Hand-over after the visit to a site-security contractor

They patrol solar parks and depots at night and want a small electric quadcopter drone with a stabilised camera gimbal. Now and then the same aircraft must carry a load. Expect 150 a year. It is a middle-priced product: reliability comes before the last saving.

What they need:
- One person carries it. It folds by hand, legs on, into a case 400 x 400 x 460 mm inside. Ready to fly without a load, it weighs 4.5 kg at most.
- It starts from a 1 m square pad, turning rotors included.
- Payload 3.25 kg. Their carrier has four M4 screws at 78 x 36 mm and an M8 four-pole plug for 12 V and a release signal. Loads measure up to 120 x 90 mm and 150 mm high. The battery is changed with the load in place.
- Flight time: 25 minutes with the camera alone, 10 with the full load.
- The camera looks from straight down to 25 degrees above level and 140 degrees to each side. It keeps the horizon level while the aircraft leans 35 degrees. On the ground nothing of it hangs lower than 50 mm.
- People are detected on board and reported by radio. Position comes from an RTK satellite receiver with a compass, which must keep its heading.
- It works in rain showers. Count a hard landing as 3 g.
- The motors can be made dead by a button on the aircraft and by radio. One broken wire in that circuit must not stop a rotor in flight.

Our side: we are a small workshop for light machines. We can't make carbon composite, and at this volume moulds must be few and small. Guards do the field repairs, so a damaged arm should come off without stripping the body.

**Design reasoning**

**What the load and the pad ask of the rotors**

I budget 4.00 kg for the aircraft. My tally of parts comes to that, and I size with it until one is weighed. With 3.25 kg of payload the rotors carry 7.25 kg, or 17.8 N each.

Four motors stand on a 446 mm square and turn 420 mm propellers. That leaves 26 mm between tips and takes 446 + 420 = 866 mm of the pad. With 360 mm propellers, thrust at the same power falls to (360/420)^(2/3) = 0.90, and the loaded aircraft can't spare that tenth. Six rotors would lift more, but bring two more arms to fold into the case.

Each rotor is a bought 380 rpm/V outrunner, driven directly. At 25 A it gives about 0.6 N m and, I estimate, 25.6 N. Torque follows thrust, so hover with the full load asks 0.6 x 17.8/25.6 = 0.42 N m, against 0.48 N m rated. For the structure I take 34 N per rotor, which leaves a third for gusts.

**Arms that thrust holds shut**

Arms that swing level must pass each other: the hinges on one side stand 177 mm apart, and each arm reaches 215 mm to the end of its pod. They would need hinges at two heights. Mine fold down beside the legs. Thrust then closes the hinge: 34 N x 0.19 m = 6.5 N m presses the tongue's face on the fork, above a 4 mm steel pin set low. A sleeve with an M24 x 1 thread bridges the joint and takes the opposite moment in a landing. Five turns free it, and it slides back by hand.

Fork and tongue are 7075 aluminium, turned and milled. The arm is a 22 x 1 mm phenolic laminate tube. Where it leaves the tongue it sees 34 N x 150 mm / 331 mm³ = 15 MPa. Dowels from block to fork, tongue to tube and tube to motor cup keep each rotor upright.

**A shallow body with the battery outside**

The body is a sandwich of routed phenolic laminate: a 2 mm bottom, a 3 mm deck and a 1.5 mm top plate. Milled 6061 blocks hold bottom and deck 30 mm apart. Sheet and tube need no moulds, and laminate lets radio through.

The pack is 45 mm high. A body deep enough for it would make every block and panel deeper and fix the pack in one place. I hang it under the belly in a printed tray with two seats, 84 mm apart. The rear seat balances the gimbal. With a load 32 mm behind the rotors' centre, the pack goes forward: (4.00 x 12 + 3.25 x 32 - 0.95 x 84)/7.25 leaves the centre of mass 10 mm behind. In the rear seat it would be 21 mm.

The carrier screws to a 5 mm aluminium ladder on four 60 mm steel posts below the pack. The pack slides out rearward over its rails. The bay beneath is 135 x 100 x 165 mm, just behind the gimbal's sweep.

**Propellers that fold**

Each blade turns on a 7 mm steel bush between a milled hub and its plate. A blade of about 20 g, with its centre some 90 mm from the rotor's axis, pulls roughly 700 N at 5,900 rpm. Over the eye's 10 x 6 mm section that is 12 MPa. We need 1,200 blades a year, matched in shape and weight, so they get moulds: one for each hand, in PA6-GF30. The roots are faced and reamed afterwards, because the nominal end play is only 0.15 mm.

**Legs**

Two 18 mm glass-epoxy struts splay by 16.2 degrees to the skids. A 3 g landing at full load puts 107 N on each leg. At the bracket, 73 mm inboard, that is 7.8 N m, or 36 MPa in the strut. The 15 mm skid rests on rubber caps at its ends and sees more where it leaves its nylon tee: 53 N x 140 mm / 144 mm³ = 52 MPa. The caps need one more small mould.

**Keeping the picture still**

A two-axis gimbal would have to turn the aircraft to pan. I use three bought direct-drive motors, since gears would add backlash. Each gives 0.05 N m continuously and 0.1 N m at peak. The camera sits 6 mm behind the pitch axis for balance; a whole millimetre of error on 0.3 kg asks only 0.003 N m. I estimate the camera lead at under 0.01 N m.

Four silicone balls of 1.2 N/mm carry about 0.42 kg, which gives a bounce near 17 Hz. The rotors turn at about 60 Hz in hover.

The links are laser-sintered PA12, since their curved, hollow shapes would need costly moulds. Nylon creeps under a screw, so under the motor screws bonded aluminium inserts take the clamping. The camera case is milled.

**Wiring, stopping and rain**

A 22.2 V, 10 Ah pack feeds a four-layer board with a fuse and a cut-off transistor for each arm. The arm leads are clamped before the hinge and draw their slack from coils in the tube. The leads of the roll and pitch motors run through the hollow shafts. The camera's 4 mm power and video lead hangs in a free loop, as it doesn't fit beside them in the 5.5 mm bores.

The stop button has two poles, each in its own loop, and either loop keeps the arms live. One broken wire therefore stops nothing, while pressing opens both. The button lies 27 mm outside the nearest rotor disc, but the way to it from behind passes under the discs. The button must move to the end of a tail boom, where a hand from behind meets no blade; how that folds is to be worked out. The radio command opens both loops too, and with rotors turning that is the one to use.

The computer sits in a nylon module on the roof, with a baffle behind its louvres and drains at floor level. The satellite receiver stands on a mast, doweled at each joint for its heading.

**Building and repairing it**

Blocks and legs go on the bottom plate first, then board, tray, arms, gimbal, avionics, deck and roof. Propellers come last, balanced and fitted whole. To change an arm, only the roof plate comes off: the fork's screw and the lead clamp's screws are reached through holes in the deck.

**Check against the brief**

- Case: met without the tail boom. Folded it is 350 x 345 x 414 mm, set by skids and mast. With the boom it is to be checked.
- Pad: met without the tail boom, 866 of 1,000 mm. A boom that ends behind the discs has 67 mm of the pad left there; its length is to be worked out.
- Mass: about 4.0 kg by estimate; to be weighed.
- Payload: missed for want of thrust in reserve; lifting it is to be tested. By estimate the rotors give 102.4/71.1 = 1.44 times the loaded weight. That is little for gusts or thin air and is this design's main weakness. About twice is usual, so it needs stronger motors, pack and wiring, to be worked out with the arms' loads and within 4.5 kg.
- Carrier and pack change: met. The ladder has four M4 threads at 78 x 36 mm, and the rear panel the M8 four-pole socket. The pack must drop 7.5 mm to pass the tray's stops and has room for 9.5 mm.
- Load size: met beside all solid parts at rest, with a bay of 135 x 100 x 165 mm for 120 x 90 x 150 mm. But the gimbal swings on its silicone balls, and such a load leaves it 9 mm; the swing in a 35 degree lean is to be worked out. Whether the camera lead's free loop keeps clear of a load at every pan angle is to be tested.
- Flight time: 222 Wh at about 410 W and 960 W, using 80%, gives 26 and 11 minutes. If the stronger drive brings the aircraft to 4.5 kg, hover takes 410 x (4.5/4.00)^1.5 = 489 W, and 25 minutes ask 255 Wh of the new pack. To be tested.
- Camera's view: the travel is met, with 90 degrees down, 60 up and 160 to each side. At about 130 degrees to either side a leg stands in the picture, and from about 65 degrees on a skid crosses it when the camera looks some 30 degrees down. I'd ask the contractor whether that will do.
- Level horizon: met for a sideways lean when looking ahead, with 40 degrees of roll. Met for a lean towards the view when looking ahead, which asks 25 + 35 = 60 degrees of pitch; a stop at 30 would fall 30 short. The camera's leads enter along the pitch axis and only twist, less at 60 up than at 90 down. At 60 up the camera looks between the tips of the front propellers, so I'd show the contractor that picture too. Missed for such a lean when looking aside, as the aircraft itself blocks the view at 60 up. Turned 60 degrees, the camera faces a video antenna, 40 mm out and 40 x tan 60 = 69 mm above the gimbal's centre; at 90 degrees it faces the mount's cross arm, 62 mm out and 107 mm up, and further round the belly. I'd ask the contractor whether that will do. Missed for looking straight down in a lean away from the view: that asks 90 + 35 = 125 degrees, and with 90 the camera sees only to 55 below level. With its overrun, such a travel would bring the lens barrel against the yoke, so a deeper yoke is to be worked out.
- Ground clearance: the gimbal's solid parts stay about 70 mm up in every pose; the lead's free loop is to be tested.
- Detection, radio and position: units fitted; to be tested. Dowels keep the compass in line with the aircraft, but how far a supply current of up to 108 A turns its reading must be measured.
- Rain: to be tested.
- 3 g landing: to be tested. On the tips of both skids, 107 N x 0.15 m = 16 N m gives 110 MPa in each skid, and each strut sees about 90 MPa. Common phenolic tube breaks at about that stress, so skids and struts are cut from bought glass-epoxy tube, which bears about twice as much for some 30 g more. A sideways 1 g at full load bends each payload post by 8 N x 30 mm at its M3 end, about 180 MPa in the thread. Aluminium would leave little over there, so the posts are cold-drawn steel, which yields near 400 MPa; the four weigh 32 g more.
- Stopping: missed for the button, which no hand should reach for under turning rotors; its tail boom is to be worked out. The circuit is laid out for the radio command and for a broken wire; to be tested.
- Arm repair: met. Four roof screws, the fork's screw, two clamp screws and two plugs free an arm.
- Our workshop: met, with no carbon composite and three small moulds, two for blades and one for caps.
- Cost: not costed.

Two more trade-offs remain. All arms at 25 A, with the rest, draw 108 A. If the pack's fuse blows, the aircraft falls, so it is one of 125 A; one of 100 A would run 8% above its rating at full throttle. The cells still give 108 A only as a burst, and the stronger pack's fuse must carry its own full throttle too. Folded blades are held by friction alone.

**Thin thrust and a button among blades**

The model that follows doesn't have the stronger drive, the tail boom or the deeper yoke yet. All three hold up its release.

design.py (build123d, millimetres) builds the pieces and their assembly, and ends with product, the parts list, where each made piece names the folder of its shop programs. Its other words: bodies: what moves as one, the first standing still; joins: how the copies of a body hold; joints: a tree, each at 0 in the pose drawn; after: joints that move first; holds_by: the pair that keeps a setting, or hand, or load; stops: copies that meet at the end of a range; cables: drawn only; order: each copy with the way it comes from, and how far; show: about six seconds of the product at work; comes_out: pulls right out; yearly: how many are made in a year; spec: the ratings, loads, sizes and flows of such a product; drives: what moves each axis; tools: tool points with their payload; balances: it walks, flies, swims or balances; tolerances: datums, sizes and fits that matter, by piece. Part 1 of 4:

FILE: design.py
"""Quadcopter with a three-axis camera gimbal. The nose points to -y."""

import functools
import math

from build123d import *


# Threads and their holes
PITCH = {2: 0.4, 2.5: 0.45, 3: 0.5, 4: 0.7, 6: 1}
CLEAR = {2: 2.4, 2.2: 2.6, 2.5: 2.9, 3: 3.4}
PILOT = {2.2: 1.7, 2.9: 2.3}  # for thread-forming screws in plastics
TAP_DEPTH, SHORT_TAP = 6.5, 5.5
SINK_D, SPOT_D = 6.9, 6.2
LEAD_IN = 0.5
BOND, PRINT_PLAY = 0.2, 0.4  # on the diameter of a machined seat that is bonded, and of any printed seat
PLUG_GRIP = 0.04
DOWEL_D, PLATE_DOWEL_D, DOWEL_GRIP, DOWEL_PLAY, DOWEL_SEAT = 2, 2.5, 0.02, 0.05, 4.5  # pressed into a reamed hole so deep, and snug in its mate
DOWEL_TIGHT, DOWEL_FREE, DOWEL_PRINTED = DOWEL_D - DOWEL_GRIP, DOWEL_D + DOWEL_PLAY, DOWEL_D + PRINT_PLAY / 2

BODY_W, NOSE, TAIL, BODY_R = 160, -80, 118, 12
BELLY, BOTTOM_T, BLOCK_H, DECK_T, TOP_T, PANEL_T = 261, 2, 30, 3, 1.5, 1.5
FLOOR = BELLY + BOTTOM_T
DECK = FLOOR + BLOCK_H
ROOF = DECK + DECK_T + TOP_T
PANEL_W, PANEL_H, SIDE_L, TAB_L = 106, BLOCK_H - 0.2, 40.5, 16
PANEL_SCREW_X, PANEL_EAR, PANEL_WASHER = 57.5, 7.4, (3.2, 6.5, 2)
SIDE_X, SIDE_Y, TAIL_X, TAIL_Y, REAR_Y, REAR_TAB_X = 76.75, 32.25, 52, 92.75, 114.25, 30  # middles of the tabbed panels
POST_X, POST_Y, POST_D = 75, 104, 6
BLOCK_OUT, BLOCK_IN, BLOCK_BACK = 78.5, 53, 66
BLOCK_SCREW = (74.5, 59.5)
BLOCK_DOWEL, HATCH_SIZE, HATCH_NECK = (68.5, 56.5), (108, 96), 90
GROMMET, COAX_GROMMET = (12, 8, 2, 16, 2), (5, 3, 1.5, 8, 1.5)  # hole, bore, panel, flange across and thick
GROMMET_X, GROMMET_Y, COAX_X, COAX_Y, COAX_SEAT_D, KEY_HOLE = 40, -58, 71.5, 18, 8.4, 6.5

# The camera lead's strain relief bushing
CLAMP_AT, CLAMP_SEAT_D, CAMERA_LEAD, CAMERA_CORES = (47.5, -72.5), 10, 4, 1.6
CLAMP_HOLE = 8  # panel hole, diameter
CLAMP_FLATS = 7.3  # panel hole, across its two flats
CLAMP_PANEL = 1.6  # thickest panel; the thinnest is 0.8
CLAMP_HEAD = 11  # head, largest width
CLAMP_HEAD_T = 4.8  # head stands out from the panel
CLAMP_LENGTH = 12  # length in all
CLAMP_CORD_W = 3.8  # cord width
CLAMP_CORD_H = 3.8  # cord height; equal to the width if round

# Hard point for a parcel carrier or another load: a frame under the battery, with a bay of 135 x 100 x 165 below it, behind the gimbal's sweep
PAYLOAD_T, PAYLOAD_BAR, PAYLOAD_PAD, PAYLOAD_SCREWS, PAYLOAD_Y = 5, 8, 11, (78, 36), 32
PAYLOAD_DROP, PAYLOAD_POST_AT, POST_FLATS, POST_STUD, POST_TAP = 60, (72, -22), 5.5, 8, 9
PAYLOAD_Z = BELLY - PAYLOAD_DROP - PAYLOAD_T
OUTLET_X, OUTLET_D, OUTLET_PITCH, OUTLET_L = -37, 8, 0.5, 8

# Arms, along their own x from the block's face
ARM_ANGLES = (-135, -45, 45, 135)
ARM_NAMES = ("front left", "front right", "rear right", "rear left")
ARM_ROOT, ARM_Z, DIHEDRAL, ARM_L = 100, 275, 4, 216
TUBE_D, TUBE_L, TUBE_WALL = 22, 153, 1
SPIGOT_D, SPIGOT_L, SPIGOT_BORE, FORK_BORE, FORK_SCREW_AT, FORK_SCREW_SINK = 16, 15, 9, 11.5, 8, 3.7
FORK_DOWEL_R, FORK_DOWEL_SEAT, FORK_DOWEL_DEPTH, ARM_DOWEL_IN = 10, 4, 2.5, (22, 8)  # dowels hold each rotor upright: block to fork, tongue to tube, tube to cup
LOCK_D, LOCK_PITCH, LOCK_L, LOCK_TRAVEL, LOCK_PLAY = 24, 1, 5, 30, 0.16
RING_AT, RING_BORE, RING_CORD, RING_GROOVE_D, RING_GROOVE_W = 4.5, 21, 1.5, 21.6, 2  # an O-ring keeps the sleeve from shaking loose
JOINT_AT, COLLAR_D, PLUG_L, PLUG_BORE = 30, 22.5, 30, 18
KNUCKLE_R, KNUCKLE_W, KNUCKLE_DROP, SLOT_AT, PIN_D, PIN_L = 5, 12, 4.5, 11, 4, 20
EAR_RELIEF, OPEN_STOP_Z, FOLD_STOP_BACK = 0.3, 5, 2  # the fork's ears clear the tongue's face, which bears only so far above the axis and behind the pin
WAY_D, WAY_RISE, FORK_ROOF, FORK_ROOF_R, FOLD = 7, 4.4, 9, 5.5, 90  # the leads pass above the knuckle, under the fork's roof
BRAKE_SIZE, BRAKE_SEAT_D, BRAKE_SEAT_H = (4.3, 8, 2), 8.6, 1.65  # two washers, squeezed by 15%, hold a folded arm with about 0.9 N m
SLEEVE_D, SLEEVE_FROM, SLEEVE_TO, TUBE_AT = 27, 1.5, 35.5, 36
PIVOT_AT = JOINT_AT - KNUCKLE_R
POWER_LEAD, SIGNAL_LEAD, LEAD_SQUEEZE = 2.4, 1.4, 0.88  # a clamp closes on its leads to this share of their diameter
SADDLE_AT, SADDLE_W, SADDLE_H, SADDLE_CAP_T, SADDLE_SCREWS, SADDLE_PEG = 79.5, 6, 10, 3, 13, (3, 1.8)  # from the body's centre

# Motor pods
CUP_D, CUP_H, CUP_BORE, CUP_DECK, SOCKET_RISE, SOCKET_L = 50, 14, 45, 2.5, 12, 41
SOCKET_ROWS = ((41, 25.5, 25.5, 0), (34, 26.5, 25.7, 0), (27, 30, 26, 0), (20, 36, 24, -0.8), (13, 41, 17, -3))  # from the motor, wide, high, drop
COVER_D, COVER_T, COVER_BOSS_R, COVER_BOSS_H = 46.5, 1.5, 17.5, 7.5
CUP_SCREW_ANGLES, CUP_SCREW_Z, CUP_SCREW_SINK = (-24, 24), 5.5, 1.1
CUP_WAY_D, CUP_WAY_Z, SHAFT_ROOM_D, CUP_VENT_D, CUP_VENT_PCD = 9, 7, 10, 8, 32
DRAIN_D, DRAIN_R, DRAIN_ANGLES = 6, 18.5, (70, 110, 180, 250, 290)  # air and rain leave through the cover
MOTOR_D, MOTOR_H, MOTOR_BASE_H, BELL_H, SEAT_D = 47, 30, 7, 24, 22
MOTOR_PCD, PROP_PCD, SHAFT_D = 25, 12, 4
STATOR_D, STATOR_H, STATOR_Z, BEARING_TUBE_D, BEARING_Z = 41, 14, 8.5, 13, (2, 19)
ESC_SIZE, ESC_AT, ESC_PAD_SIZE, ESC_PAD_X = (28, 24, 6), (-1, -4.5), (6, 10, 4.4), 8.5  # the controller lies beside the phase leads' vent; its pads, 6 thick when free, are squeezed to 4

# Propellers
SPINS = (1, -1, 1, -1)  # 1: anticlockwise from above
PROP_D, PIVOT_R, PROP_SKEW = 420, 13, 7.5  # the blades rest so many degrees from square to their arm
HUB_L, HUB_W, HUB_H, HUB_NECK_H, HUB_NECK_L, HUB_RIB_W, HUB_PLATE_T = 44, 17, 6, 3.5, 33, 8.6, 3
HUB_NECK_W, HUB_SCREW_SEAT, HUB_KEY_D, HUB_BEVEL = 19, 5, 2.8, 0.5
ROOT_D, ROOT_T, BUSH_D, WASHER_D, WASHER_T = 17, 6, 7, 16, 0.5
BUSH_PLAY, BLADE_PLAY, BUSH_SINK, BUSH_RISE = 0.05, 0.15, 1, 2  # the bush is seated in hub and plate, whose faces guide the blade
PIVOT_BAND = 0.02  # plus or minus, on each face that sets a blade's end play
GATE_ROOM = 0.9  # between a blade's root and the hub's rib, for what is left of the mould's gate
FRICTION_CORD, RECESS_D, RECESS_H = 1.5, 11.2, 1.05  # an O-ring, squeezed by a fifth, presses the washers on the blade
HUB_GAP = ROOT_T + 2 * WASHER_T + BLADE_PLAY
BUSH_L = BUSH_SINK + HUB_GAP + BUSH_RISE
BLADE_L = PROP_D / 2 - PIVOT_R  # all eight alike, and short enough that neighbouring tips clear by 25
BLADE_EDGE = 0.9  # the thinnest that the mould fills
BLADE_ROWS = (  # from the pivot, leading edge y and z, trailing edge y and z, thickness, 1 for a wing and 0 for the shank
    (0, 8.3, 0, -8.3, 0, 5.7, 0), (5, 8.3, 0, -8.3, 0, 5.7, 0), (10, 8.3, 0, -8.3, 0, 5.7, 0), (16, 8.4, 0.3, -9.2, -0.3, 5.6, 0.15),
    (23, 9, 1.2, -12.8, -2, 5.2, 0.45), (31, 10.5, 2.2, -21, -6.4, 4.6, 0.8), (40, 13, 2.9, -28, -10.3, 4.1, 1), (52, 16, 3.1, -29, -10.3, 3.8, 1),
    (67, 18, 3.2, -26.5, -8.5, 3.6, 1), (85, 17, 3, -23.5, -6.6, 3.3, 1), (105, 15, 2.7, -20.5, -5.1, 3, 1), (125, 13.3, 2.3, -17.8, -4, 2.7, 1),
    (144, 11.6, 2, -15.2, -3.3, 2.4, 1), (161, 10.2, 1.5, -13, -3, 2.2, 1), (174, 9.2, 0.7, -11.7, -3.2, 2, 1), (184, 8.2, -0.4, -11, -3.8, 1.9, 1),
    (191, 6.5, -1.6, -10.3, -4.4, 1.7, 1), (195, 3.8, -2.8, -8.8, -4.8, 1.5, 1), (BLADE_L, 0, -3.7, -6, -4.7, 1.2, 1))  # the tip curves down

# Legs, from the bracket's screws outward
LEG_X, LEG_TOE, LEG_SPLAY, SKID_X = 66, 2, 16.2, 92
BRACKET_W, BRACKET_BACK, BRACKET_SCREW_Y = 22, 4.5, 6.5
STRUT_D, STRUT_FROM, STRUT_L = 18, 10, 277
SKID_D, SKID_L, CAP_D, CAP_L, CAP_END = 15, 336, 22, 25, 4
TEE_D, TEE_H, TEE_L, TEE_SLEEVE_D = 22.5, 28, 44, 19.5
TEE_SPIGOT_L, TEE_DOWEL_AT, STRUT_DOWEL_IN, BRACKET_DOWEL = 40, 23, 12, (5.5, 8)
CLIP_AT, CLIP_H, WHIP_OFF, WHIP_BASE_D, WHIP_D, WHIP_L = 208, 9, 14.5, 5, 3, 78

# Computer module and satellite receiver
MODULE_W, MODULE_L, MODULE_H, MODULE_R, MODULE_Y, MODULE_WALL = 86, 120, 21, 14, 26, 1.6
BASE_T, BASE_RIM, BASE_FLOOR = 3, 1.5, 1.2
MODULE_SCREWS, WINDOW_SIZE, WINDOW_Y = (70, 100), (44, 14), -21
KERB_T, SEAL_SIZE, SEAL_OFF, SEAL_GROOVE = 1.5, (3, 1.5), 2.2, 1  # round the window; the foam tape is squeezed by a third
BAFFLE_Y, BAFFLE_W, BAFFLE_H, BAFFLE_T, LOUVRE_SIZE, LOUVRE_Z, SCUPPER_W, SCUPPER_X, SCUPPER_Y = 52, 60, 17, 1.2, (3, 8), 5.5, 6, 18, -40  # against rain
COMPUTER_SIZE, COMPUTER_SCREWS, COMPUTER_Y, COMPUTER_Z = (56, 84), (49, 77), 8, 6
MAST_Y, MAST_D, MAST_L, FOOT_H, FOOT_GRIP, FOOT_THREAD, FOOT_STEM = 97, 6, 90, 27, 20, 8, 10
FOOT_D, FOOT_T, FOOT_DOWEL_R, MAST_DOWEL_IN = 18, 4, 7, 5  # dowels and three screws in a T give the compass its heading
RECEIVER_Z, RECEIVER_PCD, PUCK_SCREW_SEAT = 4, 39, 2
DOUBLER_SIZE, DOUBLER_Y = (60, 40), 87  # spreads a knock on the mast
PUCK_D, PUCK_H, PUCK_CAP_H, PUCK_STEM, PUCK_GRIP, PUCK_WALL = 56, 15, 4.5, 15, 11, 1.5

# Battery and avionics
PACK_SIZE, PACK_Y, LOADED_PACK_Y = (134, 80, 45), 74, -10  # twelve 21700 cells in two layers; in the rear seat their weight offsets the gimbal's, in the front seat a payload's
TRAY_T, RAIL_W, STOP_W, STOP_H, STOP_T, STOP_PLAY = 4.5, 16, 64, 13, 3, 0.5
STRAP_W, STRAP_T, STRAP_PITCH, LOADED_STRAP_PITCH, HEAD_ROOM = 20, 1.2, 56, 40, (7, 3)
TRAY_SCREWS, FRONT_TRAY_SCREWS, FRONT_TRAY_Y, TRAY_SCREW_SINK, LINER_SIZE = (74, 24), (110, 30), -20, 1, (12, 60, 1)
BOARD_W, BOARD_T, BOARD_R, BOARD_SCREWS, SCREW_HOLE, SPACER_H, PILLAR_H = 100, 1.6, 6, (86, 30), 3.2, 3, 10
XT30_SIZE, XT30_GRIP, XT30_PIN_AT, XT30_PITCH = (11, 10.2, 5.2), 8, 40.5, 5
FEED_PADS = ((9, 40), (-9, 40))  # plus and minus, behind the shelf
PILOT_TAP, COMPUTER_TAP, GIMBAL_TAP, OUTLET_TAP, WATCH_TAP, SWITCH_TAPS = (46, 3), (17, -44), (-45, -4.5), (-17, -45), (-45.5, 5.5), ((19, 42.5), (-22.5, 41))  # the board's small sockets
PILOT_SIZE, PILOT_Y, PAD_SIZE, PAD_PITCH = (54, 39, 13), 6, (10, 10, 2), (40, 24)
RADIO_SIZE, RADIO_Y = (40, 24, 8), 80
SOCKET_SIZE, SOCKET_SCREWS, SOCKET_X, REAR_Z = (27, 13), 37, 25, 15
BUTTON_X, BUTTON_Z, BUTTON_D, BUTTON_L, BUTTON_THREAD_L = -11, 17, 16, 28, 12  # midway between the rear rotors' discs, as near as the mast allows

# Gimbal mount
GIMBAL_Y, GIMBAL_Z = -98, 118
HANGER_X, HANGER_T, HANGER_Y, HANGER_BAR, HANGER_PAD_T = 70.5, 6, -99.5, 7, 3
HANGER_LOW, HANGER_FOOT_H, HANGER_FOOT_L, HANGER_SCREWS_Y = 219, 15, 19, (-46, -36)
LEAD_CLIP_AT, LEAD_CLIP_LEAN, LEAD_CLIP_SIZE, LEAD_CLIP_BOSS = (-85, 222.5), 15, (7, 7, 0.8), 10  # the camera lead's clip: its screw, its lean, and its width, reach and thickness
BOX_W, BOX_L, BOX_H, BOX_Z, BOX_WALL = 86, 50, 18.5, 221, 1.5
CROSS_Z, CROSS_H, CROSS_W, CROSS_SCREW_Y = 4, 9, 16, 4.2
HOOD_T, HOOD_R, HOOD_W, HOOD_SCREW_X, HOOD_SCREW_Z, ARCH_W, ARCH_TOP_W, ARCH_H = 1.5, 1.5, 94, 39.5, 10, 74, 48, 10
FASCIA_R = 2.5
STAY_W, STAY_FOOT, STAY_SCREW_X, STAY_SCREW_Y, CLINCH_HOLE = 22, 16, 5.5, 37, 4.2
ANTENNA_X, ANTENNA_Y, ANTENNA_L, ANTENNA_THREAD = 34.5, -20, 40, 6
DAMPER_X, DAMPER_Y, DAMPER_H, DAMPER_NECK, EAR_T, BOX_BACK = 32, (-8, 30), 7, 6, 2, 40  # evenly about the gimbal's centre of mass
DAMPER_BALL, DAMPER_WALL, DAMPER_BORE = (13, 9.4), 1, 3.2  # four of 1.2 N/mm put the gimbal's bounce at 17 Hz, against rotors at 58 Hz and more
HOUSING_W, HOUSING_L, HOUSING_R, HOUSING_Z, HOUSING_WALL = 48, 38, 8, 197, 1.6
FACE_SIZE, FACE_Z, FACE_PROUD = (35, 16), 12, 1.8  # the raised panel in its front
CONTROL_SIZE, CONTROL_SCREWS, CONTROL_Z = (42, 31), (35, 23), 26

# Gimbal, from the point where its three axes cross
GM_D, GM_H, GM_BASE_H, GM_SEAT_D = 34, 14, 3, 20
GM_BASE_PCD, GM_BELL_PCD, GM_PILOT_D, GM_SHAFT_D, GM_BORE, GM_STATOR_D, GM_BEARING_Z = 24, 13, 18, 8, 6.5, 28, (0, 7)
GM_BEARING_D, GM_BEARING_L, GM_PILOT_H = 12, 3.5, 1.5
GM_WALL = 2.5  # metal under every motor screw
INSERT_FLANGE_T, INSERT_HOLE, INSERT_PLAY, INSERT_LEAD_IN = 1, 2.6, 0.05, 0.3
STATOR_RING_D, STATOR_KEY_D, INSERT_TAB_W, ROTOR_PLATE_D, ROTOR_KEY_W = 29.2, 21, 4.6, 18.6, 13.8
YAW_RANGE, ROLL_RANGE, PITCH_RANGE, OVERRUN = 160, 40, (-90, 60), 5  # each axis meets a stop so many degrees past its range
YAW_FACE, YAW_DRUM_D, YAW_DRUM_H, YAW_ARM_W, FLARE_H, FLARE_GAP = 80, 24, 23, 25, 7, 1.7
YAW_STOP_R, YAW_STOP_H, ROLL_STOP_R, ROLL_STOP_T = (18.5, 22.5), 3.5, (19, 24), 6
PITCH_STOP_R, PITCH_PEG_D, PITCH_SLOT_W, PITCH_SLOT_DEPTH = 14.5, 5, 6, 3
ROLL_FACE, YOKE_T, ROLL_DRUM_L, YOKE_BACK_H, YOKE_DROP = 48, 8, 11, 14, 4
DRUM_D, PITCH_DRUM_L, DRUM_WALL, DRUM_CAP_T, DRUM_BOSS = 33, 9, 1.7, 1.5, (19, 1.2)
BARB_AT, BARB_CATCH, BARB_LEAD, SKIRT_T, PRY_NOTCH = 4.7, 0.3, 1.2, 0.8, (5, 1.2)  # the caps' snap
YOKE_SPLIT, YOKE_SCREW_Z, YOKE_SCREW_SEAT = 29, 3.5, 3  # the idler arm is screwed on after the camera
IDLER_FROM, IDLER_TO, IDLER_H, IDLER_SCREW_R, AXLE_D, AXLE_SHANK_D = 37, 47, 24, 8.5, 10, 12
CAMERA_X, CAMERA_W, CAMERA_H, CAMERA_L, CAMERA_R, CAMERA_EDGE, CAMERA_WALL, FRONT_T, BACK_T = 3.5, 60, 58, 38, 9, 2, 1.3, 2, 1.5
CAMERA_RIM, CAMERA_RIM_L = 0.4, 5  # a raised rim round the case's back
CAMERA_Y = 6  # the case lies so far behind the pitch axis, which puts its centre of mass on it
BACK_SCREWS, SENSOR_SCREWS, SENSOR_W, SENSOR_L = (49, 47), 26, 34, 26
SENSOR_SOCKET, SENSOR_SOCKET_Y, CORE_CLIP_SIZE, CORE_CLIP_Z = (8, 8, 5), 11, (8, 6, 3.6), 4  # the camera lead's socket, and the clip before it
IDLER_BEARING, IDLER_GRIP, IDLER_SHOULDER_D = (10, 19, 5), 0.02, 17.6  # 6800
BOOT_D, BOOT_L = 9.5, 12
BARREL_D, BARREL_L, BARREL_PILOT, BARREL_PCD, LENS_D, LENS_AT = 50, 22, 35, 42, 25, 8
LENS_T, LENS_LIP_R, SEAL_CORD, SEAL_GAP = 2, 11.5, 1.5, 1.2  # an O-ring presses the front glass against the lip
PITCH_FACE = CAMERA_X - CAMERA_W / 2
HOUSING_H = BOX_Z + BOX_WALL + DAMPER_H + EAR_T - HOUSING_Z
HOUSING_DECK = GIMBAL_Z + YAW_FACE + GM_H - HOUSING_Z

UP, DOWN = (Align.CENTER, Align.CENTER, Align.MIN), (Align.CENTER, Align.CENTER, Align.MAX)
SIDES = (1, -1)
FLIP = Rot(180, 0, 0)
TO_FRONT, TO_REAR, TO_RIGHT, TO_LEFT = Rot(90, 0, 0), Rot(-90, 0, 0), Rot(0, 90, 0), Rot(0, -90, 0)  # where z points


def grid(width, length, x=0, y=0):
    return [(x + i * width / 2, y + j * length / 2) for j in (-1, 1) for i in (-1, 1)]


def ring(pcd, count, start=0):
    return [(pcd / 2 * math.cos(a), pcd / 2 * math.sin(a)) for a in (math.radians(start + 360 * k / count) for k in range(count))]


def plan(place):
    return place.position.X, place.position.Y


# Where the sub-assemblies stand
CORNERS = [Rot(0, 0, a - 45) for a in ARM_ANGLES]
ARM_IN_BLOCK = Rot(0, 0, 45) * Pos(ARM_ROOT, 0, ARM_Z - FLOOR) * Rot(0, -DIHEDRAL, 0)
BLOCKS = [Pos(0, 0, FLOOR) * c for c in CORNERS]
ARMS = [b * ARM_IN_BLOCK for b in BLOCKS]
ARM_IN_CUP = Pos(0, 0, SOCKET_RISE) * Rot(0, -DIHEDRAL, 0)
CUPS = [a * Pos(ARM_L, 0, 0) * ARM_IN_CUP.inverse() for a in ARMS]
MOTORS = [c * Pos(0, 0, CUP_H) for c in CUPS]
BELLS = [m * Rot(0, 0, 90 - PROP_SKEW * s) for m, s in zip(MOTORS, SPINS)]
HUBS = [b * Pos(0, 0, MOTOR_H) for b in BELLS]
PIVOTS = [h * Rot(0, 0, a) * Pos(PIVOT_R, 0, HUB_H) for h in HUBS for a in (0, 180)]
LEGS = [Rot(0, 0, 90 - 90 * s) * Pos(LEG_X, 0, 0) * Rot(0, 0, s * LEG_TOE) for s in SIDES]
STRUT_IN_LEG = Pos(SKID_X, 0, CAP_D / 2) * Rot(0, -LEG_SPLAY, 0)
STRUTS = [leg * STRUT_IN_LEG for leg in LEGS]
STRUT_IN_BRACKET = Pos(0, 0, -FLOOR) * STRUT_IN_LEG
SADDLES = [Rot(0, 0, a) * Pos(SADDLE_AT, 0, FLOOR) for a in ARM_ANGLES]
MODULE = Pos(0, MODULE_Y, ROOF)
FOOT = Pos(0, MAST_Y, ROOF)
MAST = FOOT * Pos(0, 0, FOOT_H - FOOT_GRIP)
PUCK = MAST * Pos(0, 0, MAST_L + PUCK_STEM - PUCK_GRIP)
BOARD = Pos(0, 0, FLOOR + SPACER_H)
SHELF = FLOOR + SPACER_H + BOARD_T + PILLAR_H
SOCKET, BUTTON, OUTLET = (Pos(x, REAR_Y + PANEL_T / 2, FLOOR + z) * TO_REAR for x, z in ((SOCKET_X, REAR_Z), (BUTTON_X, BUTTON_Z), (OUTLET_X, REAR_Z)))
BOX = Pos(0, GIMBAL_Y, BOX_Z)
HOUSING = Pos(0, GIMBAL_Y, HOUSING_Z)
GIMBAL = Pos(0, GIMBAL_Y, GIMBAL_Z)
CAMERA = GIMBAL * Pos(CAMERA_X, CAMERA_Y, 0)
BARREL = CAMERA * Pos(0, -CAMERA_L / 2, 0) * TO_FRONT
GIMBAL_MOTORS = [GIMBAL * Pos(0, 0, YAW_FACE + GM_H) * FLIP, GIMBAL * Pos(0, ROLL_FACE + GM_H, 0) * TO_FRONT, GIMBAL * Pos(PITCH_FACE - GM_H, 0, 0) * TO_RIGHT]

# Screw patterns that two or more pieces share
BLOCK_HOLES = [BLOCK_SCREW, BLOCK_SCREW[::-1]]
ALL_BLOCK_HOLES = [plan(c * Pos(p)) for c in CORNERS for p in BLOCK_HOLES]
BRACKET_HOLES = [(0, s * BRACKET_SCREW_Y) for s in SIDES]
ALL_BRACKET_HOLES = [plan(leg * Pos(p)) for leg in LEGS for p in BRACKET_HOLES]
POST_HOLES = [(s * POST_X, POST_Y) for s in SIDES]
TOP_HOLES = [(s * BLOCK_SCREW[0], -BLOCK_SCREW[1]) for s in SIDES] + POST_HOLES
DECK_HOLES = [p for p in ALL_BLOCK_HOLES if all(math.dist(p, q) > 1 for q in TOP_HOLES)] + ALL_BRACKET_HOLES
EAR_HOLES = [(s * HANGER_X, HANGER_Y) for s in SIDES]
HANGER_HOLES = [(s * HANGER_X, y) for s in SIDES for y in HANGER_SCREWS_Y]
STAY_HOLES = [(s * STAY_SCREW_X, GIMBAL_Y + STAY_SCREW_Y) for s in SIDES]
BOARD_HOLES, PAYLOAD_HOLES, RECEIVER_HOLES = grid(*BOARD_SCREWS), grid(*PAYLOAD_SCREWS, y=PAYLOAD_Y), ring(RECEIVER_PCD, 4)[:3]
FRONT_POST_HOLES = [(s * PAYLOAD_POST_AT[0], PAYLOAD_POST_AT[1]) for s in SIDES]
PAYLOAD_POST_HOLES = POST_HOLES + FRONT_POST_HOLES
SADDLE_HOLES = [(0, s * SADDLE_SCREWS / 2) for s in SIDES]
ALL_SADDLE_HOLES = [plan(saddle * Pos(p)) for saddle in SADDLES for p in SADDLE_HOLES]
TRAY_HOLES = grid(*TRAY_SCREWS, y=PACK_Y) + grid(*FRONT_TRAY_SCREWS, y=FRONT_TRAY_Y)
LINERS = [(s * screws[0] / 2, y) for screws, y in ((TRAY_SCREWS, PACK_Y), (FRONT_TRAY_SCREWS, LOADED_PACK_Y)) for s in SIDES]
STRAP_Y, LOADED_STRAP_Y, PACK_DROP = [PACK_Y - s * STRAP_PITCH / 2 for s in SIDES], [s * LOADED_STRAP_PITCH / 2 for s in SIDES], TRAY_T + LINER_SIZE[2]
DAMPER_HOLES = [(s * DAMPER_X, y) for s in SIDES for y in DAMPER_Y]
GM_BASE_HOLES, GM_BELL_HOLES = ring(GM_BASE_PCD, 4, 45), ring(GM_BELL_PCD, 4, 45)
GROMMET_HOLES, COAX_HOLES = [(s * GROMMET_X, GROMMET_Y) for s in SIDES], [(s * COAX_X, COAX_Y) for s in SIDES]
SIDE_PANELS = [Pos(x, y) * Rot(0, 0, 90) for x, y in grid(2 * SIDE_X, 2 * SIDE_Y) + [(s * TAIL_X, TAIL_Y) for s in SIDES]]
CUP_SCREWS = [Rot(0, 0, a) * Pos(CUP_D / 2 - CUP_SCREW_SINK, 0, CUP_SCREW_Z) * TO_RIGHT for a in CUP_SCREW_ANGLES]
PANEL_TAPS = [Pos(PANEL_SCREW_X, BLOCK_OUT, ARM_Z - FLOOR) * TO_REAR, Pos(BLOCK_OUT, PANEL_SCREW_X, ARM_Z - FLOOR) * TO_RIGHT]
FORK_SCREW = Rot(0, 0, 45) * Pos(ARM_ROOT - FORK_SCREW_AT, 0, BLOCK_H - FORK_SCREW_SINK)
TAB_SLOTS = [*SIDE_PANELS, *[Pos(s * REAR_TAB_X, REAR_Y) for s in SIDES]]

# Dowel holes that two pieces share; z points out of the hole
BLOCK_DOWELS, BRACKET_DOWELS = ([Pos(p) * FLIP for p in points] for points in ((BLOCK_DOWEL, BLOCK_DOWEL[::-1]), [(BRACKET_DOWEL[0], s * BRACKET_DOWEL[1]) for s in SIDES]))
PLATE_DOWELS = [plan(c * p) for c in CORNERS for p in BLOCK_DOWELS] + [plan(leg * p) for leg in LEGS for p in BRACKET_DOWELS]
FORK_DOWEL = Pos(0, 0, FORK_DOWEL_R) * TO_RIGHT
ARM_DOWELS = [Pos(x, 0, -TUBE_D / 2) * FLIP for x in (TUBE_AT + ARM_DOWEL_IN[0], ARM_L - SOCKET_L + ARM_DOWEL_IN[1])]
TEE_DOWEL, SKID_DOWEL = Pos(-TEE_D / 2, 0, TEE_DOWEL_AT) * TO_LEFT, Pos(-TEE_SLEEVE_D / 2, 0, 0) * TO_LEFT
STRUT_DOWEL = Pos(0, BRACKET_W / 2, STRUT_FROM + STRUT_L - STRUT_DOWEL_IN) * TO_REAR
FOOT_DOWEL = Pos(0, FOOT_DOWEL_R, 0) * FLIP
MAST_DOWELS = [Pos(0, MAST_D, z) * TO_REAR for z in (MAST_DOWEL_IN, MAST_L - MAST_DOWEL_IN)]


def bore(d, depth):
    """A flat-bottomed hole, down from each current location."""
    Cylinder(d / 2, depth, align=DOWN, mode=Mode.SUBTRACT)


def tapped(d, depth):
    """A blind thread, drilled three pitches deeper."""
    bore(d, depth)
    bore(d - PITCH[d], depth + 3 * PITCH[d])


def sink(d, angle=90):
    """A countersink or lead-in of that diameter."""
    Cone(0, d / 2, d / 2 / math.tan(math.radians(angle / 2)), align=DOWN, mode=Mode.SUBTRACT)


def outline(points, plane=Plane.XZ):
    """A sketch of a closed outline; a third number rounds that corner."""
    with BuildSketch(plane) as sketch:
        with BuildLine():
            Polyline([p[:2] for p in points], close=True)
        make_face()
        for x, y, radius in (p for p in points if len(p) == 3):
            fillet(sketch.vertices().sort_by_distance((x, y, 0))[0], radius)
    return sketch.sketch


# ---------------------------------------------------------------- Body


def plate_outline():
    with Locations((0, (NOSE + TAIL) / 2)):
        RectangleRounded(BODY_W, TAIL - NOSE, BODY_R)


def slot_at(plane, wider):
    with BuildSketch(plane) as slot:
        SlotCenterToCenter(TAB_L + 0.2, PANEL_T + 0.2 + 2 * wider)
    return slot.sketch


def tab_slots(face, depth):
    """Slots for the panels' tabs, with a lead-in on that face."""
    for slot in TAB_SLOTS:
        mouth = Plane(slot * face)
        extrude(slot_at(mouth, 0), -depth, mode=Mode.SUBTRACT)
        loft([slot_at(mouth, LEAD_IN), slot_at(mouth.offset(-LEAD_IN), 0)], mode=Mode.SUBTRACT)


def make_bottom_plate():
    with BuildPart() as plate:
        with BuildSketch() as sketch:
            plate_outline()
            with PolarLocations(ARM_ROOT + 0.5, 4, ARM_ANGLES[0]):
                Rectangle(BODY_W / 2, SLEEVE_D + 3, align=(Align.MIN, Align.CENTER), mode=Mode.SUBTRACT)  # the arms fold down through these
            with Locations(*[plan(s * Pos(0, 0, (BELLY - CAP_D / 2) / math.cos(math.radians(LEG_SPLAY)))) for s in STRUTS]):
                Circle(STRUT_D / 2 + 2, mode=Mode.SUBTRACT)
            fillet([v for v in sketch.vertices() if NOSE + 1 < v.Y < TAIL - BODY_R - 1 or v.Y < 0], 2)
            with Locations(*PLATE_DOWELS):
                Circle((PLATE_DOWEL_D + DOWEL_PLAY) / 2, mode=Mode.SUBTRACT)
            with Locations(*ALL_BLOCK_HOLES, *ALL_BRACKET_HOLES, *PAYLOAD_POST_HOLES, *ALL_SADDLE_HOLES, *HANGER_HOLES, *STAY_HOLES, *BOARD_HOLES, *TRAY_HOLES):
                Circle(CLEAR[3] / 2, mode=Mode.SUBTRACT)
            with Locations(*GROMMET_HOLES):
                Circle(GROMMET[0] / 2, mode=Mode.SUBTRACT)
            with Locations(*COAX_HOLES):
                Circle(COAX_GROMMET[0] / 2, mode=Mode.SUBTRACT)
            with BuildSketch(mode=Mode.SUBTRACT) as flats, Locations(CLAMP_AT):  # the strain relief's hole with two flats
                Circle(CLAMP_HOLE / 2)
                Rectangle(CLAMP_HOLE + 1, CLAMP_FLATS, mode=Mode.INTERSECT)
                fillet(flats.vertices().filter_by(lambda v: abs(v.Y - CLAMP_AT[1]) > 1), 2)
            with Locations((0, -39)), GridLocations(10, 0, 6, 1):
                SlotOverall(22, 5, rotation=90, mode=Mode.SUBTRACT)  # cooling air for the board and the computer
        extrude(amount=BOTTOM_T)
        tab_slots(Pos(0, 0, BOTTOM_T), BOTTOM_T)
        with Locations(*[(x, y, BOTTOM_T) for x, y in COAX_HOLES]):
            bore(COAX_SEAT_D, BOTTOM_T - COAX_GROMMET[2])
        with Locations((*CLAMP_AT, BOTTOM_T)):
            bore(CLAMP_SEAT_D, BOTTOM_T - CLAMP_PANEL)
    return plate.part


def make_deck_plate():
    with BuildPart() as plate:
        with BuildSketch() as sketch:
            plate_outline()
            with Locations(*[(x, y + 15) for x, y in EAR_HOLES]):
                SlotCenterToCenter(30, HANGER_T + 2, rotation=90)  # ears that carry the hangers
            fillet([v for v in sketch.vertices() if NOSE - 1 < v.Y < NOSE + BODY_R - 1 and abs(v.X) < BODY_W / 2 - BODY_R - 1 or NOSE < v.Y < NOSE + BODY_R - 1], 2)
            with BuildSketch(mode=Mode.SUBTRACT) as hatch:
                Rectangle(*HATCH_SIZE)
                with Locations((0, (NOSE + TAIL) / 2)):
                    Rectangle(HATCH_NECK, TAIL - NOSE - 20)
                fillet(hatch.vertices(), 4)
            with Locations(*DECK_HOLES, *TOP_HOLES, *EAR_HOLES, *ALL_SADDLE_HOLES):
                Circle(CLEAR[3] / 2, mode=Mode.SUBTRACT)
            with Locations(*[plan(c * FORK_SCREW) for c in CORNERS]):
                Circle(KEY_HOLE / 2, mode=Mode.SUBTRACT)  # an arm is changed with only the top plate off
        extrude(amount=DECK_T)
        tab_slots(FLIP, DECK_T)
        with Locations(*[(x, y, DECK_T) for x, y in DECK_HOLES]):
            sink(SINK_D)
    return plate.part


def mast_holes(y):
    with Locations((0, y)):
        Circle(FOOT_THREAD / 2 + 0.1, mode=Mode.SUBTRACT)
    with Locations((0, y + FOOT_DOWEL_R)):
        Circle(DOWEL_FREE / 2, mode=Mode.SUBTRACT)


def make_top_plate():
    with BuildPart() as plate:
        with BuildSketch():
            plate_outline()
            with Locations(*TOP_HOLES, *grid(*MODULE_SCREWS, y=MODULE_Y)):
                Circle(CLEAR[3] / 2, mode=Mode.SUBTRACT)
            with Locations((0, WINDOW_Y)):
                RectangleRounded(WINDOW_SIZE[0] + 3, WINDOW_SIZE[1] + 3, 5.5, mode=Mode.SUBTRACT)  # the leads bear on the module's nylon only
            mast_holes(MAST_Y)
        extrude(amount=TOP_T)
    return plate.part


def make_mast_doubler():
    with BuildPart() as doubler:
        with BuildSketch():
            RectangleRounded(*DOUBLER_SIZE, 6)
            mast_holes(MAST_Y - DOUBLER_Y)
        extrude(amount=DECK_T)
    return doubler.part


def make_front_panel():
    ears = [(s * PANEL_SCREW_X, ARM_Z - FLOOR) for s in SIDES]
    with BuildPart() as panel:
        with BuildSketch() as sketch:
            Rectangle(PANEL_W, PANEL_H, align=(Align.CENTER, Align.MIN))
            with Locations((0, ARM_Z - FLOOR)):
                SlotCenterToCenter(2 * PANEL_SCREW_X, PANEL_EAR)
            fillet([v for v in sketch.vertices() if abs(abs(v.X) - PANEL_W / 2) < 0.1 and 1 < v.Y < BLOCK_H - 1], 3)
            with Locations(*ears):
                Circle(CLEAR[3] / 2, mode=Mode.SUBTRACT)
        extrude(amount=PANEL_T)
    return panel.part


def tabbed(length, tabs):
    """A panel that stands in slots of both plates, with a relief at each tab's root."""
    Rectangle(length, PANEL_H, align=(Align.CENTER, Align.MIN))
    with Locations(*[(x, PANEL_H / 2) for x in tabs]):
        RectangleRounded(TAB_L, PANEL_H + 2 * BOTTOM_T, 0.8)
        with GridLocations(TAB_L + 2.2, PANEL_H, 2, 2):
            Circle(1.1, mode=Mode.SUBTRACT)


def make_side_panel():
    with BuildPart() as panel:
        with BuildSketch():
            tabbed(SIDE_L, [0])
        extrude(amount=PANEL_T)
    return panel.part


def make_rear_panel():
    with BuildPart() as panel:
        with BuildSketch():
            tabbed(PANEL_W, [s * REAR_TAB_X for s in SIDES])
            with Locations((SOCKET_X, REAR_Z)):
                RectangleRounded(SOCKET_SIZE[0] + 0.4, SOCKET_SIZE[1] + 0.4, 2, mode=Mode.SUBTRACT)
                with GridLocations(SOCKET_SCREWS, 0, 2, 1):
                    Circle(CLEAR[3] / 2, mode=Mode.SUBTRACT)
            with Locations((BUTTON_X, BUTTON_Z)):
                Circle(BUTTON_D / 2 + 0.1, mode=Mode.SUBTRACT)
            with Locations((OUTLET_X, REAR_Z)):
                Circle(OUTLET_D / 2 + 0.1, mode=Mode.SUBTRACT)
        extrude(amount=PANEL_T)
    return panel.part


def make_corner_block():
    """Drawn where it stands in the body, for the arm between +x and +y."""
    with BuildPart() as block:
        extrude(outline([(BLOCK_OUT, BLOCK_IN, 1.5), (BLOCK_OUT, BLOCK_OUT), (BLOCK_IN, BLOCK_OUT, 1.5), (BLOCK_IN, BLOCK_BACK, 3), (BLOCK_BACK, BLOCK_IN, 3)], Plane.XY), BLOCK_H)
        with Locations(ARM_IN_BLOCK * TO_RIGHT):
            Box(2 * BLOCK_H, 2 * BLOCK_H, BLOCK_H, align=UP, mode=Mode.SUBTRACT)
            bore(SPIGOT_D, SPIGOT_L + 5)
            sink(SPIGOT_D + 2 * LEAD_IN)
        with Locations(*[Pos(x, y, BLOCK_H) for x, y in BLOCK_HOLES], *[Pos(p) * FLIP for p in BLOCK_HOLES]):
            tapped(3, TAP_DEPTH)
        with Locations(*PANEL_TAPS):
            tapped(3, SHORT_TAP)
        with Locations(FORK_SCREW):
            bore(CLEAR[3], 12)
            Cylinder(SPOT_D / 2, FORK_SCREW_SINK, align=UP, mode=Mode.SUBTRACT)
        with Locations(*BLOCK_DOWELS):
            bore(PLATE_DOWEL_D - DOWEL_GRIP, DOWEL_SEAT)
        with Locations(ARM_IN_BLOCK * FORK_DOWEL):
            bore(DOWEL_TIGHT, FORK_DOWEL_SEAT)
    return block.part


def make_payload_mount():
    """A ladder on four posts. A carrier is screwed to it from below with M4; an unstrapped pack lies on its rails and slides out to the rear."""
    front, rear = PAYLOAD_POST_AT[1], POST_Y
    with BuildPart() as mount:
        with BuildSketch() as sketch:
            for x, y in (PAYLOAD_POST_AT, (POST_X, POST_Y)):
                with Locations((0, y)):
                    SlotCenterToCenter(2 * x, PAYLOAD_BAR)
            with Locations((0, (front + rear) / 2)), GridLocations(PAYLOAD_SCREWS[0], 0, 2, 1):
                Rectangle(PAYLOAD_BAR, rear - front)
            with Locations(*PAYLOAD_HOLES):
                Circle(PAYLOAD_PAD / 2)
            fillet(sketch.vertices().filter_by(lambda v: abs(abs(v.X) - PAYLOAD_SCREWS[0] / 2) < PAYLOAD_BAR / 2 + 0.1), 4)
        extrude(amount=PAYLOAD_T)
        with Locations(*[Pos(p) * FLIP for p in PAYLOAD_POST_HOLES]):
            bore(CLEAR[3], PAYLOAD_T)
        with Locations(*[Pos(p) * FLIP for p in PAYLOAD_HOLES]):
            bore(4, PAYLOAD_T)
    return mount.part


def saddle_half(height, split_z):
    """With grooves for an arm's pair and its signal lead."""
    with BuildSketch() as plan_view:
        SlotCenterToCenter(SADDLE_SCREWS, SADDLE_W, rotation=90)
    extrude(plan_view.sketch, height)
    for y, d in ((XT30_PITCH / 2, POWER_LEAD), (0, SIGNAL_LEAD), (-XT30_PITCH / 2, POWER_LEAD)):
        with Locations(Pos(0, y, split_z) * TO_RIGHT):
            Cylinder(d * LEAD_SQUEEZE / 2, SADDLE_W, mode=Mode.SUBTRACT)


def make_lead_saddle():
    """Between an arm's plug and its hinge; the pull of folding goes through its pegs into the bottom plate."""
    with BuildPart() as saddle:
        saddle_half(SADDLE_H, SADDLE_H)
        with Locations(*SADDLE_HOLES):
            Cylinder(SADDLE_PEG[0] / 2, SADDLE_PEG[1], align=DOWN)
        chamfer(saddle.edges().group_by(Axis.Z)[0], LEAD_IN)
        with Locations(*[(x, y, SADDLE_H) for x, y in SADDLE_HOLES]):
            bore(PILOT[2.2], 7.5)
    return saddle.part


def make_lead_clamp():
    with BuildPart() as clamp:
        saddle_half(SADDLE_CAP_T, 0)
        with Locations(*[(x, y, SADDLE_CAP_T) for x, y in SADDLE_HOLES]):
            bore(CLEAR[2.2], SADDLE_CAP_T)
    return clamp.part


# ---------------------------------------------------------------- Folding arms

SPIGOT_R, NOSE_R, PLUG_R = SPIGOT_D / 2 - 0.025, LOCK_D / 2, (TUBE_D - 2 * TUBE_WALL - BOND) / 2
FORK_SPIGOT = [(-SPIGOT_L, SPIGOT_R - LEAD_IN), (-SPIGOT_L + LEAD_IN, SPIGOT_R), (0, SPIGOT_R), (0, SLEEVE_D / 2)]
FORK_NOSE = [(SLEEVE_FROM, SLEEVE_D / 2), (SLEEVE_FROM, NOSE_R), (JOINT_AT - LEAD_IN, NOSE_R), (JOINT_AT, NOSE_R - LEAD_IN)]
FORK_ROOM_AT, FORK_FILLET, TONGUE_FROM, TONGUE_END = 2, 4, PIVOT_AT - KNUCKLE_R, TUBE_AT + PLUG_L
TONGUE_PROFILE = [(JOINT_AT, LOCK_D / 2), (JOINT_AT + LOCK_L - 0.5, LOCK_D / 2), (JOINT_AT + LOCK_L + 0.25, COLLAR_D / 2), (TUBE_AT, COLLAR_D / 2), (TUBE_AT, PLUG_R), (TONGUE_END - LEAD_IN, PLUG_R), (TONGUE_END, PLUG_R - LEAD_IN)]
TONGUE_ROOM_AT, SLOT_W, SLOT_LEAD_IN, TUBE_IN_ARM = JOINT_AT + 3, KNUCKLE_W + 0.1, LEAD_IN + EAR_RELIEF, Pos(TUBE_AT, 0, 0) * TO_RIGHT
BRAKE_SEATS = [Pos(PIVOT_AT, s * KNUCKLE_W / 2, -KNUCKLE_DROP) * Rot(-90 * s, 0, 0) for s in SIDES]
PIN_HOLE, PIN_TIGHT, PIN_FREE = Pos(PIVOT_AT, LOCK_D / 2, -KNUCKLE_DROP) * TO_REAR, PIN_D - 0.02, PIN_D + 0.03
SLEEVE_OUTSIDE = [(SLEEVE_FROM, SLEEVE_D / 2 - 0.3), (SLEEVE_FROM + 0.3, SLEEVE_D / 2), (SLEEVE_TO - 0.6, SLEEVE_D / 2), (SLEEVE_TO, SLEEVE_D / 2 - 0.6)]
SLEEVE_BORE = [(JOINT_AT, NOSE_R + LOCK_PLAY / 2), (SLEEVE_FROM + 2 * LEAD_IN, NOSE_R + LOCK_PLAY / 2), (SLEEVE_FROM, NOSE_R + LOCK_PLAY / 2 + LEAD_IN)]


def fork_slot(x, wider=0):
    """Open below; its roof keeps the leads off the sleeve."""
    with BuildSketch(Plane.YZ.offset(x)) as slot, Locations((0, FORK_ROOF + wider)):
        RectangleRounded(SLOT_W + 2 * wider, SLEEVE_D + 2 * wider, FORK_ROOF_R + wider, align=(Align.CENTER, Align.MAX))
    return slot.sketch

def make_hinge_fork():
    low, heel, end = -KNUCKLE_DROP - KNUCKLE_R, PIVOT_AT - FOLD_STOP_BACK, JOINT_AT - EAR_RELIEF
    with BuildPart() as fork:
        revolve(outline([(-SPIGOT_L, SPIGOT_BORE / 2), *FORK_SPIGOT, *FORK_NOSE, (JOINT_AT, FORK_BORE / 2), (FORK_ROOM_AT, FORK_BORE / 2), (FORK_ROOM_AT, SPIGOT_BORE / 2)]), Axis.X)
        with BuildSketch(Plane.XZ), Locations((RING_AT, RING_GROOVE_D / 2)):
            Rectangle(RING_GROOVE_W, RING_CORD, align=(Align.CENTER, Align.MIN))
        revolve(axis=Axis.X, mode=Mode.SUBTRACT)
        with Locations(Pos(-SPIGOT_L, 0, 0) * TO_LEFT):
            sink(SPIGOT_BORE + 2 * LEAD_IN)
        extrude(fork_slot(SLOT_AT), JOINT_AT, mode=Mode.SUBTRACT)
        loft([fork_slot(JOINT_AT - SLOT_LEAD_IN), fork_slot(JOINT_AT, SLOT_LEAD_IN)], mode=Mode.SUBTRACT)
        ear = [(heel, low), (heel, low + EAR_RELIEF), (end, low + EAR_RELIEF, KNUCKLE_R), (end, OPEN_STOP_Z)]
        corner = [(SLOT_AT + 1, -LOCK_D), (SLOT_AT + 1, low, FORK_FILLET), *ear, (JOINT_AT + 2, OPEN_STOP_Z), (JOINT_AT + 2, -LOCK_D)]
        extrude(outline(corner), LOCK_D, both=True, mode=Mode.SUBTRACT)  # the folded arm stops on these flats
        with Locations(PIN_HOLE):
            bore(PIN_TIGHT, LOCK_D)
        with Locations(ARM_IN_BLOCK.inverse() * FORK_SCREW):
            bore(3, BLOCK_H - FORK_SCREW_SINK - (ARM_Z - FLOOR))
        with Locations(FORK_DOWEL * FLIP):
            bore(DOWEL_FREE, FORK_DOWEL_DEPTH)
    return fork.part


def make_hinge_tongue():
    with BuildPart() as tongue:
        with BuildSketch(Plane.XZ), Locations((JOINT_AT - 1, -KNUCKLE_DROP)):
            SlotOverall(2 * (JOINT_AT - 1 - TONGUE_FROM), 2 * KNUCKLE_R)
        extrude(amount=KNUCKLE_W / 2, both=True)
        split(bisect_by=Plane.YZ.offset(JOINT_AT), keep=Keep.BOTTOM)
        revolve(outline([(JOINT_AT, 0), *TONGUE_PROFILE, (TONGUE_END, PLUG_BORE / 2), (TONGUE_ROOM_AT, PLUG_BORE / 2), (TONGUE_ROOM_AT, 0)]), Axis.X)
        with Locations(PIN_HOLE):
            bore(PIN_FREE, LOCK_D)
        with Locations(Pos(JOINT_AT, 0, WAY_RISE) * TO_LEFT):
            bore(WAY_D, TONGUE_ROOM_AT - JOINT_AT)
        with Locations(*BRAKE_SEATS):
            bore(BRAKE_SEAT_D, BRAKE_SEAT_H)
        with Locations(ARM_DOWELS[0]):
            bore(DOWEL_TIGHT, TUBE_D / 2)
    return tongue.part


def make_lock_sleeve():
    """Screwed inward on the tongue, it slides over the fork and bridges the hinge."""
    with BuildPart() as sleeve:
        revolve(outline([*SLEEVE_OUTSIDE, (SLEEVE_TO, LOCK_D / 2), (JOINT_AT, LOCK_D / 2), *SLEEVE_BORE]), Axis.X)
    return sleeve.part


def make_tube(d, length, holes, depth):
    """holes: for the dowels, through one wall."""
    with BuildPart() as tube:
        with BuildSketch():
            Circle(d / 2)
            Circle(d / 2 - TUBE_WALL, mode=Mode.SUBTRACT)
        extrude(amount=length)
        with Locations(*holes):
            bore(DOWEL_FREE, depth)
    return tube.part


TUBE_HOLES = [TUBE_IN_ARM.inverse() * p for p in ARM_DOWELS]


def make_arm_tube():
    return make_tube(TUBE_D, TUBE_L, TUBE_HOLES, TUBE_D / 2)


SOCKET_DEPTH = TUBE_AT + TUBE_L - ARM_L + SOCKET_L
CUP_MOUTH = ARM_IN_CUP * Pos(-SOCKET_L, 0, 0) * TO_LEFT
CUP_WAY = CUP_MOUTH * Pos(CUP_WAY_Z - SOCKET_RISE + 1.5, 0, 0)
CUP_DOWEL = ARM_IN_CUP * Pos(-ARM_L, 0, 0) * ARM_DOWELS[1] * Pos(0, 0, 2.5)
MOTOR_HOLES, CUP_VENTS, DRAINS = ring(MOTOR_PCD, 4, 45), ring(CUP_VENT_PCD, 4), [ring(2 * DRAIN_R, 1, a)[0] for a in DRAIN_ANGLES]
PHASE_VENT, VENT_BEVEL = CUP_VENTS[1], 0.3


@functools.cache
def cup_skin():
    with BuildPart() as skin:
        for far, wide, high, drop in SOCKET_ROWS:
            with BuildSketch(Plane(ARM_IN_CUP * Pos(-far, 0, drop) * TO_LEFT)):
                Ellipse(high / 2, wide / 2 + 0.01)
        loft()
        with Locations((0, 0, CUP_H)):
            Cylinder(MOTOR_D / 2 + 0.5, CUP_H, align=UP, mode=Mode.SUBTRACT)
        Cylinder(CUP_D / 2, CUP_H, align=UP)
    return skin.part


def make_motor_cup():
    with BuildPart() as cup:
        add(cup_skin())
        with Locations(Pos(0, 0, -5) * FLIP):
            bore(COVER_D + 0.1, 5 + COVER_T)
            bore(CUP_BORE, 5 + CUP_H - CUP_DECK)
        with Locations((0, 0, LEAD_IN)):
            Cone(COVER_D / 2 + 4.05, COVER_D / 2 + 0.05, 4, align=DOWN, mode=Mode.SUBTRACT)  # the cover's lead-in
        with Locations(CUP_MOUTH):
            bore(TUBE_D + BOND, SOCKET_DEPTH)
            sink(TUBE_D + BOND + 2 * LEAD_IN)
        with Locations(CUP_WAY):
            bore(CUP_WAY_D, SOCKET_L - CUP_BORE / 2 + 2)
        with BuildSketch(Plane.XY.offset(CUP_H)):
            Circle(SHAFT_ROOM_D / 2)
            with Locations(*MOTOR_HOLES):
                Circle(CLEAR[3] / 2)
            with Locations(*CUP_VENTS):
                Circle(CUP_VENT_D / 2)  # the propeller's air reaches the controller through these, and the phase leads through a grommet in one
        extrude(amount=-CUP_DECK, mode=Mode.SUBTRACT)
        with Locations(*[Pos(x, y, CUP_H - CUP_DECK) * FLIP for x, y in CUP_VENTS]):
            sink(CUP_VENT_D + 2 * VENT_BEVEL)
        with Locations(*CUP_SCREWS):
            bore(CLEAR[3], 3)
            Cylinder(SPOT_D / 2, 3, align=UP, mode=Mode.SUBTRACT)
        with Locations(CUP_DOWEL):
            bore(DOWEL_TIGHT, DOWEL_SEAT)
    return cup.part


def make_cup_cover():  # the speed controller's heat sink
    with BuildPart() as cover:
        Cylinder(COVER_D / 2, COVER_T, align=UP)
        with BuildSketch(Plane.XY.offset(COVER_T)) as boss:
            Circle(CUP_BORE / 2 - 0.05)
            Circle(COVER_BOSS_R, mode=Mode.SUBTRACT)
            add(outline([(0, 0), (CUP_D, -0.7 * CUP_D), (CUP_D, 0.7 * CUP_D)], Plane.XY), mode=Mode.INTERSECT)
            fillet(boss.vertices().filter_by(lambda v: abs(v.Y) > 1), 1)
        extrude(amount=COVER_BOSS_H)
        with Locations(*CUP_SCREWS):
            bore(3, 8)
        with Locations(*[(x, y, COVER_T) for x, y in DRAINS]):
            bore(DRAIN_D, COVER_T)
    return cover.part


# ---------------------------------------------------------------- Propellers

HUB_HOLES = [(0, s * PROP_PCD / 2) for s in SIDES]
PIVOT_HOLES = [(s * PIVOT_R, 0) for s in SIDES]


def make_propeller_hub():
    with BuildPart() as hub:
        with BuildSketch():
            Ellipse(HUB_NECK_L / 2, HUB_NECK_W / 2)
        extrude(amount=HUB_NECK_H)
        with BuildSketch(Plane.XY.offset(HUB_NECK_H)) as bar:
            Circle(SEAT_D / 2)
            RectangleRounded(HUB_L - 2, HUB_W, 5)
            fillet(bar.vertices().filter_by(lambda v: 1 < abs(v.Y) and abs(v.X) < SEAT_D / 2), 3.5)
        extrude(amount=HUB_H - HUB_NECK_H)
        with BuildSketch(Plane.XY.offset(HUB_H)):
            Circle(SEAT_D / 2)
            Rectangle(HUB_RIB_W, SEAT_D + 1, mode=Mode.INTERSECT)  # the folded blades stop on this rib
            with Locations(*PIVOT_HOLES):
                Circle(ROOT_D / 2 + GATE_ROOM, mode=Mode.SUBTRACT)
        extrude(amount=HUB_GAP)
        with Locations(*[(x, y, HUB_H) for x, y in PIVOT_HOLES]):
            bore(3, HUB_H)
            bore(BUSH_D, BUSH_SINK)
        with Locations(*[(x, y, HUB_H + HUB_GAP) for x, y in HUB_HOLES]):
            bore(CLEAR[3], HUB_H + HUB_GAP)
            bore(SPOT_D, HUB_H + HUB_GAP - HUB_SCREW_SEAT)  # the screws stay captive under the plate
        with Locations((0, 0, HUB_H + HUB_GAP)):
            bore(SHAFT_D + 0.02, HUB_H + HUB_GAP)
        with Locations(FLIP):
            sink(SHAFT_D + 2 * LEAD_IN)
    return hub.part


def make_hub_plate():
    with BuildPart() as plate:
        with BuildSketch():
            RectangleRounded(HUB_L, HUB_W, 3)
        extrude(amount=HUB_PLATE_T)
        chamfer(plate.edges().group_by(Axis.Z)[-1], HUB_BEVEL)
        with Locations(*[(x, y, HUB_PLATE_T) for x, y in PIVOT_HOLES]):
            bore(3.1, HUB_PLATE_T)
        with Locations(*[(x, y, HUB_PLATE_T) for x, y in HUB_HOLES]):
            bore(HUB_KEY_D, HUB_PLATE_T)  # a key reaches the hub screws, so the propeller comes off whole
        with Locations(*[Pos(p) * FLIP for p in PIVOT_HOLES]):
            bore(RECESS_D, RECESS_H)
            bore(BUSH_D, BUSH_RISE)
    return plate.part


BUSH_R = (BUSH_D - BUSH_PLAY) / 2
BUSH_PROFILE = [(BUSH_R - 0.3, 0), (BUSH_R, 0.3), (BUSH_R, BUSH_L - 0.3), (BUSH_R - 0.3, BUSH_L)]


def make_pivot_bush():
    with BuildPart() as bush:
        revolve(outline([(1.55, 0), *BUSH_PROFILE, (1.55, BUSH_L)]))
    return bush.part


def blade_section(x, nose_y, nose_z, tail_y, tail_z, thick, wing, hand):
    """Back and face of the blade at one station: a flat shank that turns into a cambered wing."""
    with BuildSketch(Plane.YZ.offset(x)) as section:
        with BuildLine():
            for side in SIDES:
                points = []
                for k in range(11):
                    c = (1 - math.cos(k * math.pi / 10)) / 2
                    round_ = 4 * c * (1 - c)
                    half = (BLADE_EDGE * (0 < k < 10) + (thick - BLADE_EDGE) * ((1 - wing) * round_ ** 0.4 + wing * round_ ** 0.6 * (1.3 - 0.8 * c))) / 2
                    camber = wing * 0.03 * (nose_y - tail_y) * round_
                    points.append((hand * (nose_y + (tail_y - nose_y) * c), nose_z + (tail_z - nose_z) * c + camber + side * half))
                Spline(points)
        make_face()
    return section.sketch


@functools.cache
def blade_wing(hand):
    with BuildPart() as wing:
        loft([blade_section(*row, hand) for row in BLADE_ROWS])
    return wing.part


def make_blade(hand):
    with BuildPart() as blade:
        add(blade_wing(hand))
        Cylinder(ROOT_D / 2, ROOT_T)  # faced on both sides after moulding
        Hole(BUSH_D / 2)  # reamed after moulding
    return blade.part


def make_blade_ccw():
    return make_blade(1)


def make_blade_cw():
    return make_blade(-1)


# ---------------------------------------------------------------- Legs

STRUT_TOP, LEAN = STRUT_IN_BRACKET * Pos(0, 0, STRUT_FROM + STRUT_L), math.radians(LEG_SPLAY)
STRUT_MOUTH = (SKID_X - (FLOOR - CAP_D / 2) * math.tan(LEAN), 0)
STRUT_IN_TEE, SKID_IN_TEE = Pos(0, 0, STRUT_FROM), Pos(0, -SKID_L / 2, 0) * TO_REAR
STRUT_HOLES, SKID_HOLES = [STRUT_IN_TEE.inverse() * p for p in (TEE_DOWEL, STRUT_DOWEL)], [SKID_IN_TEE.inverse() * SKID_DOWEL]
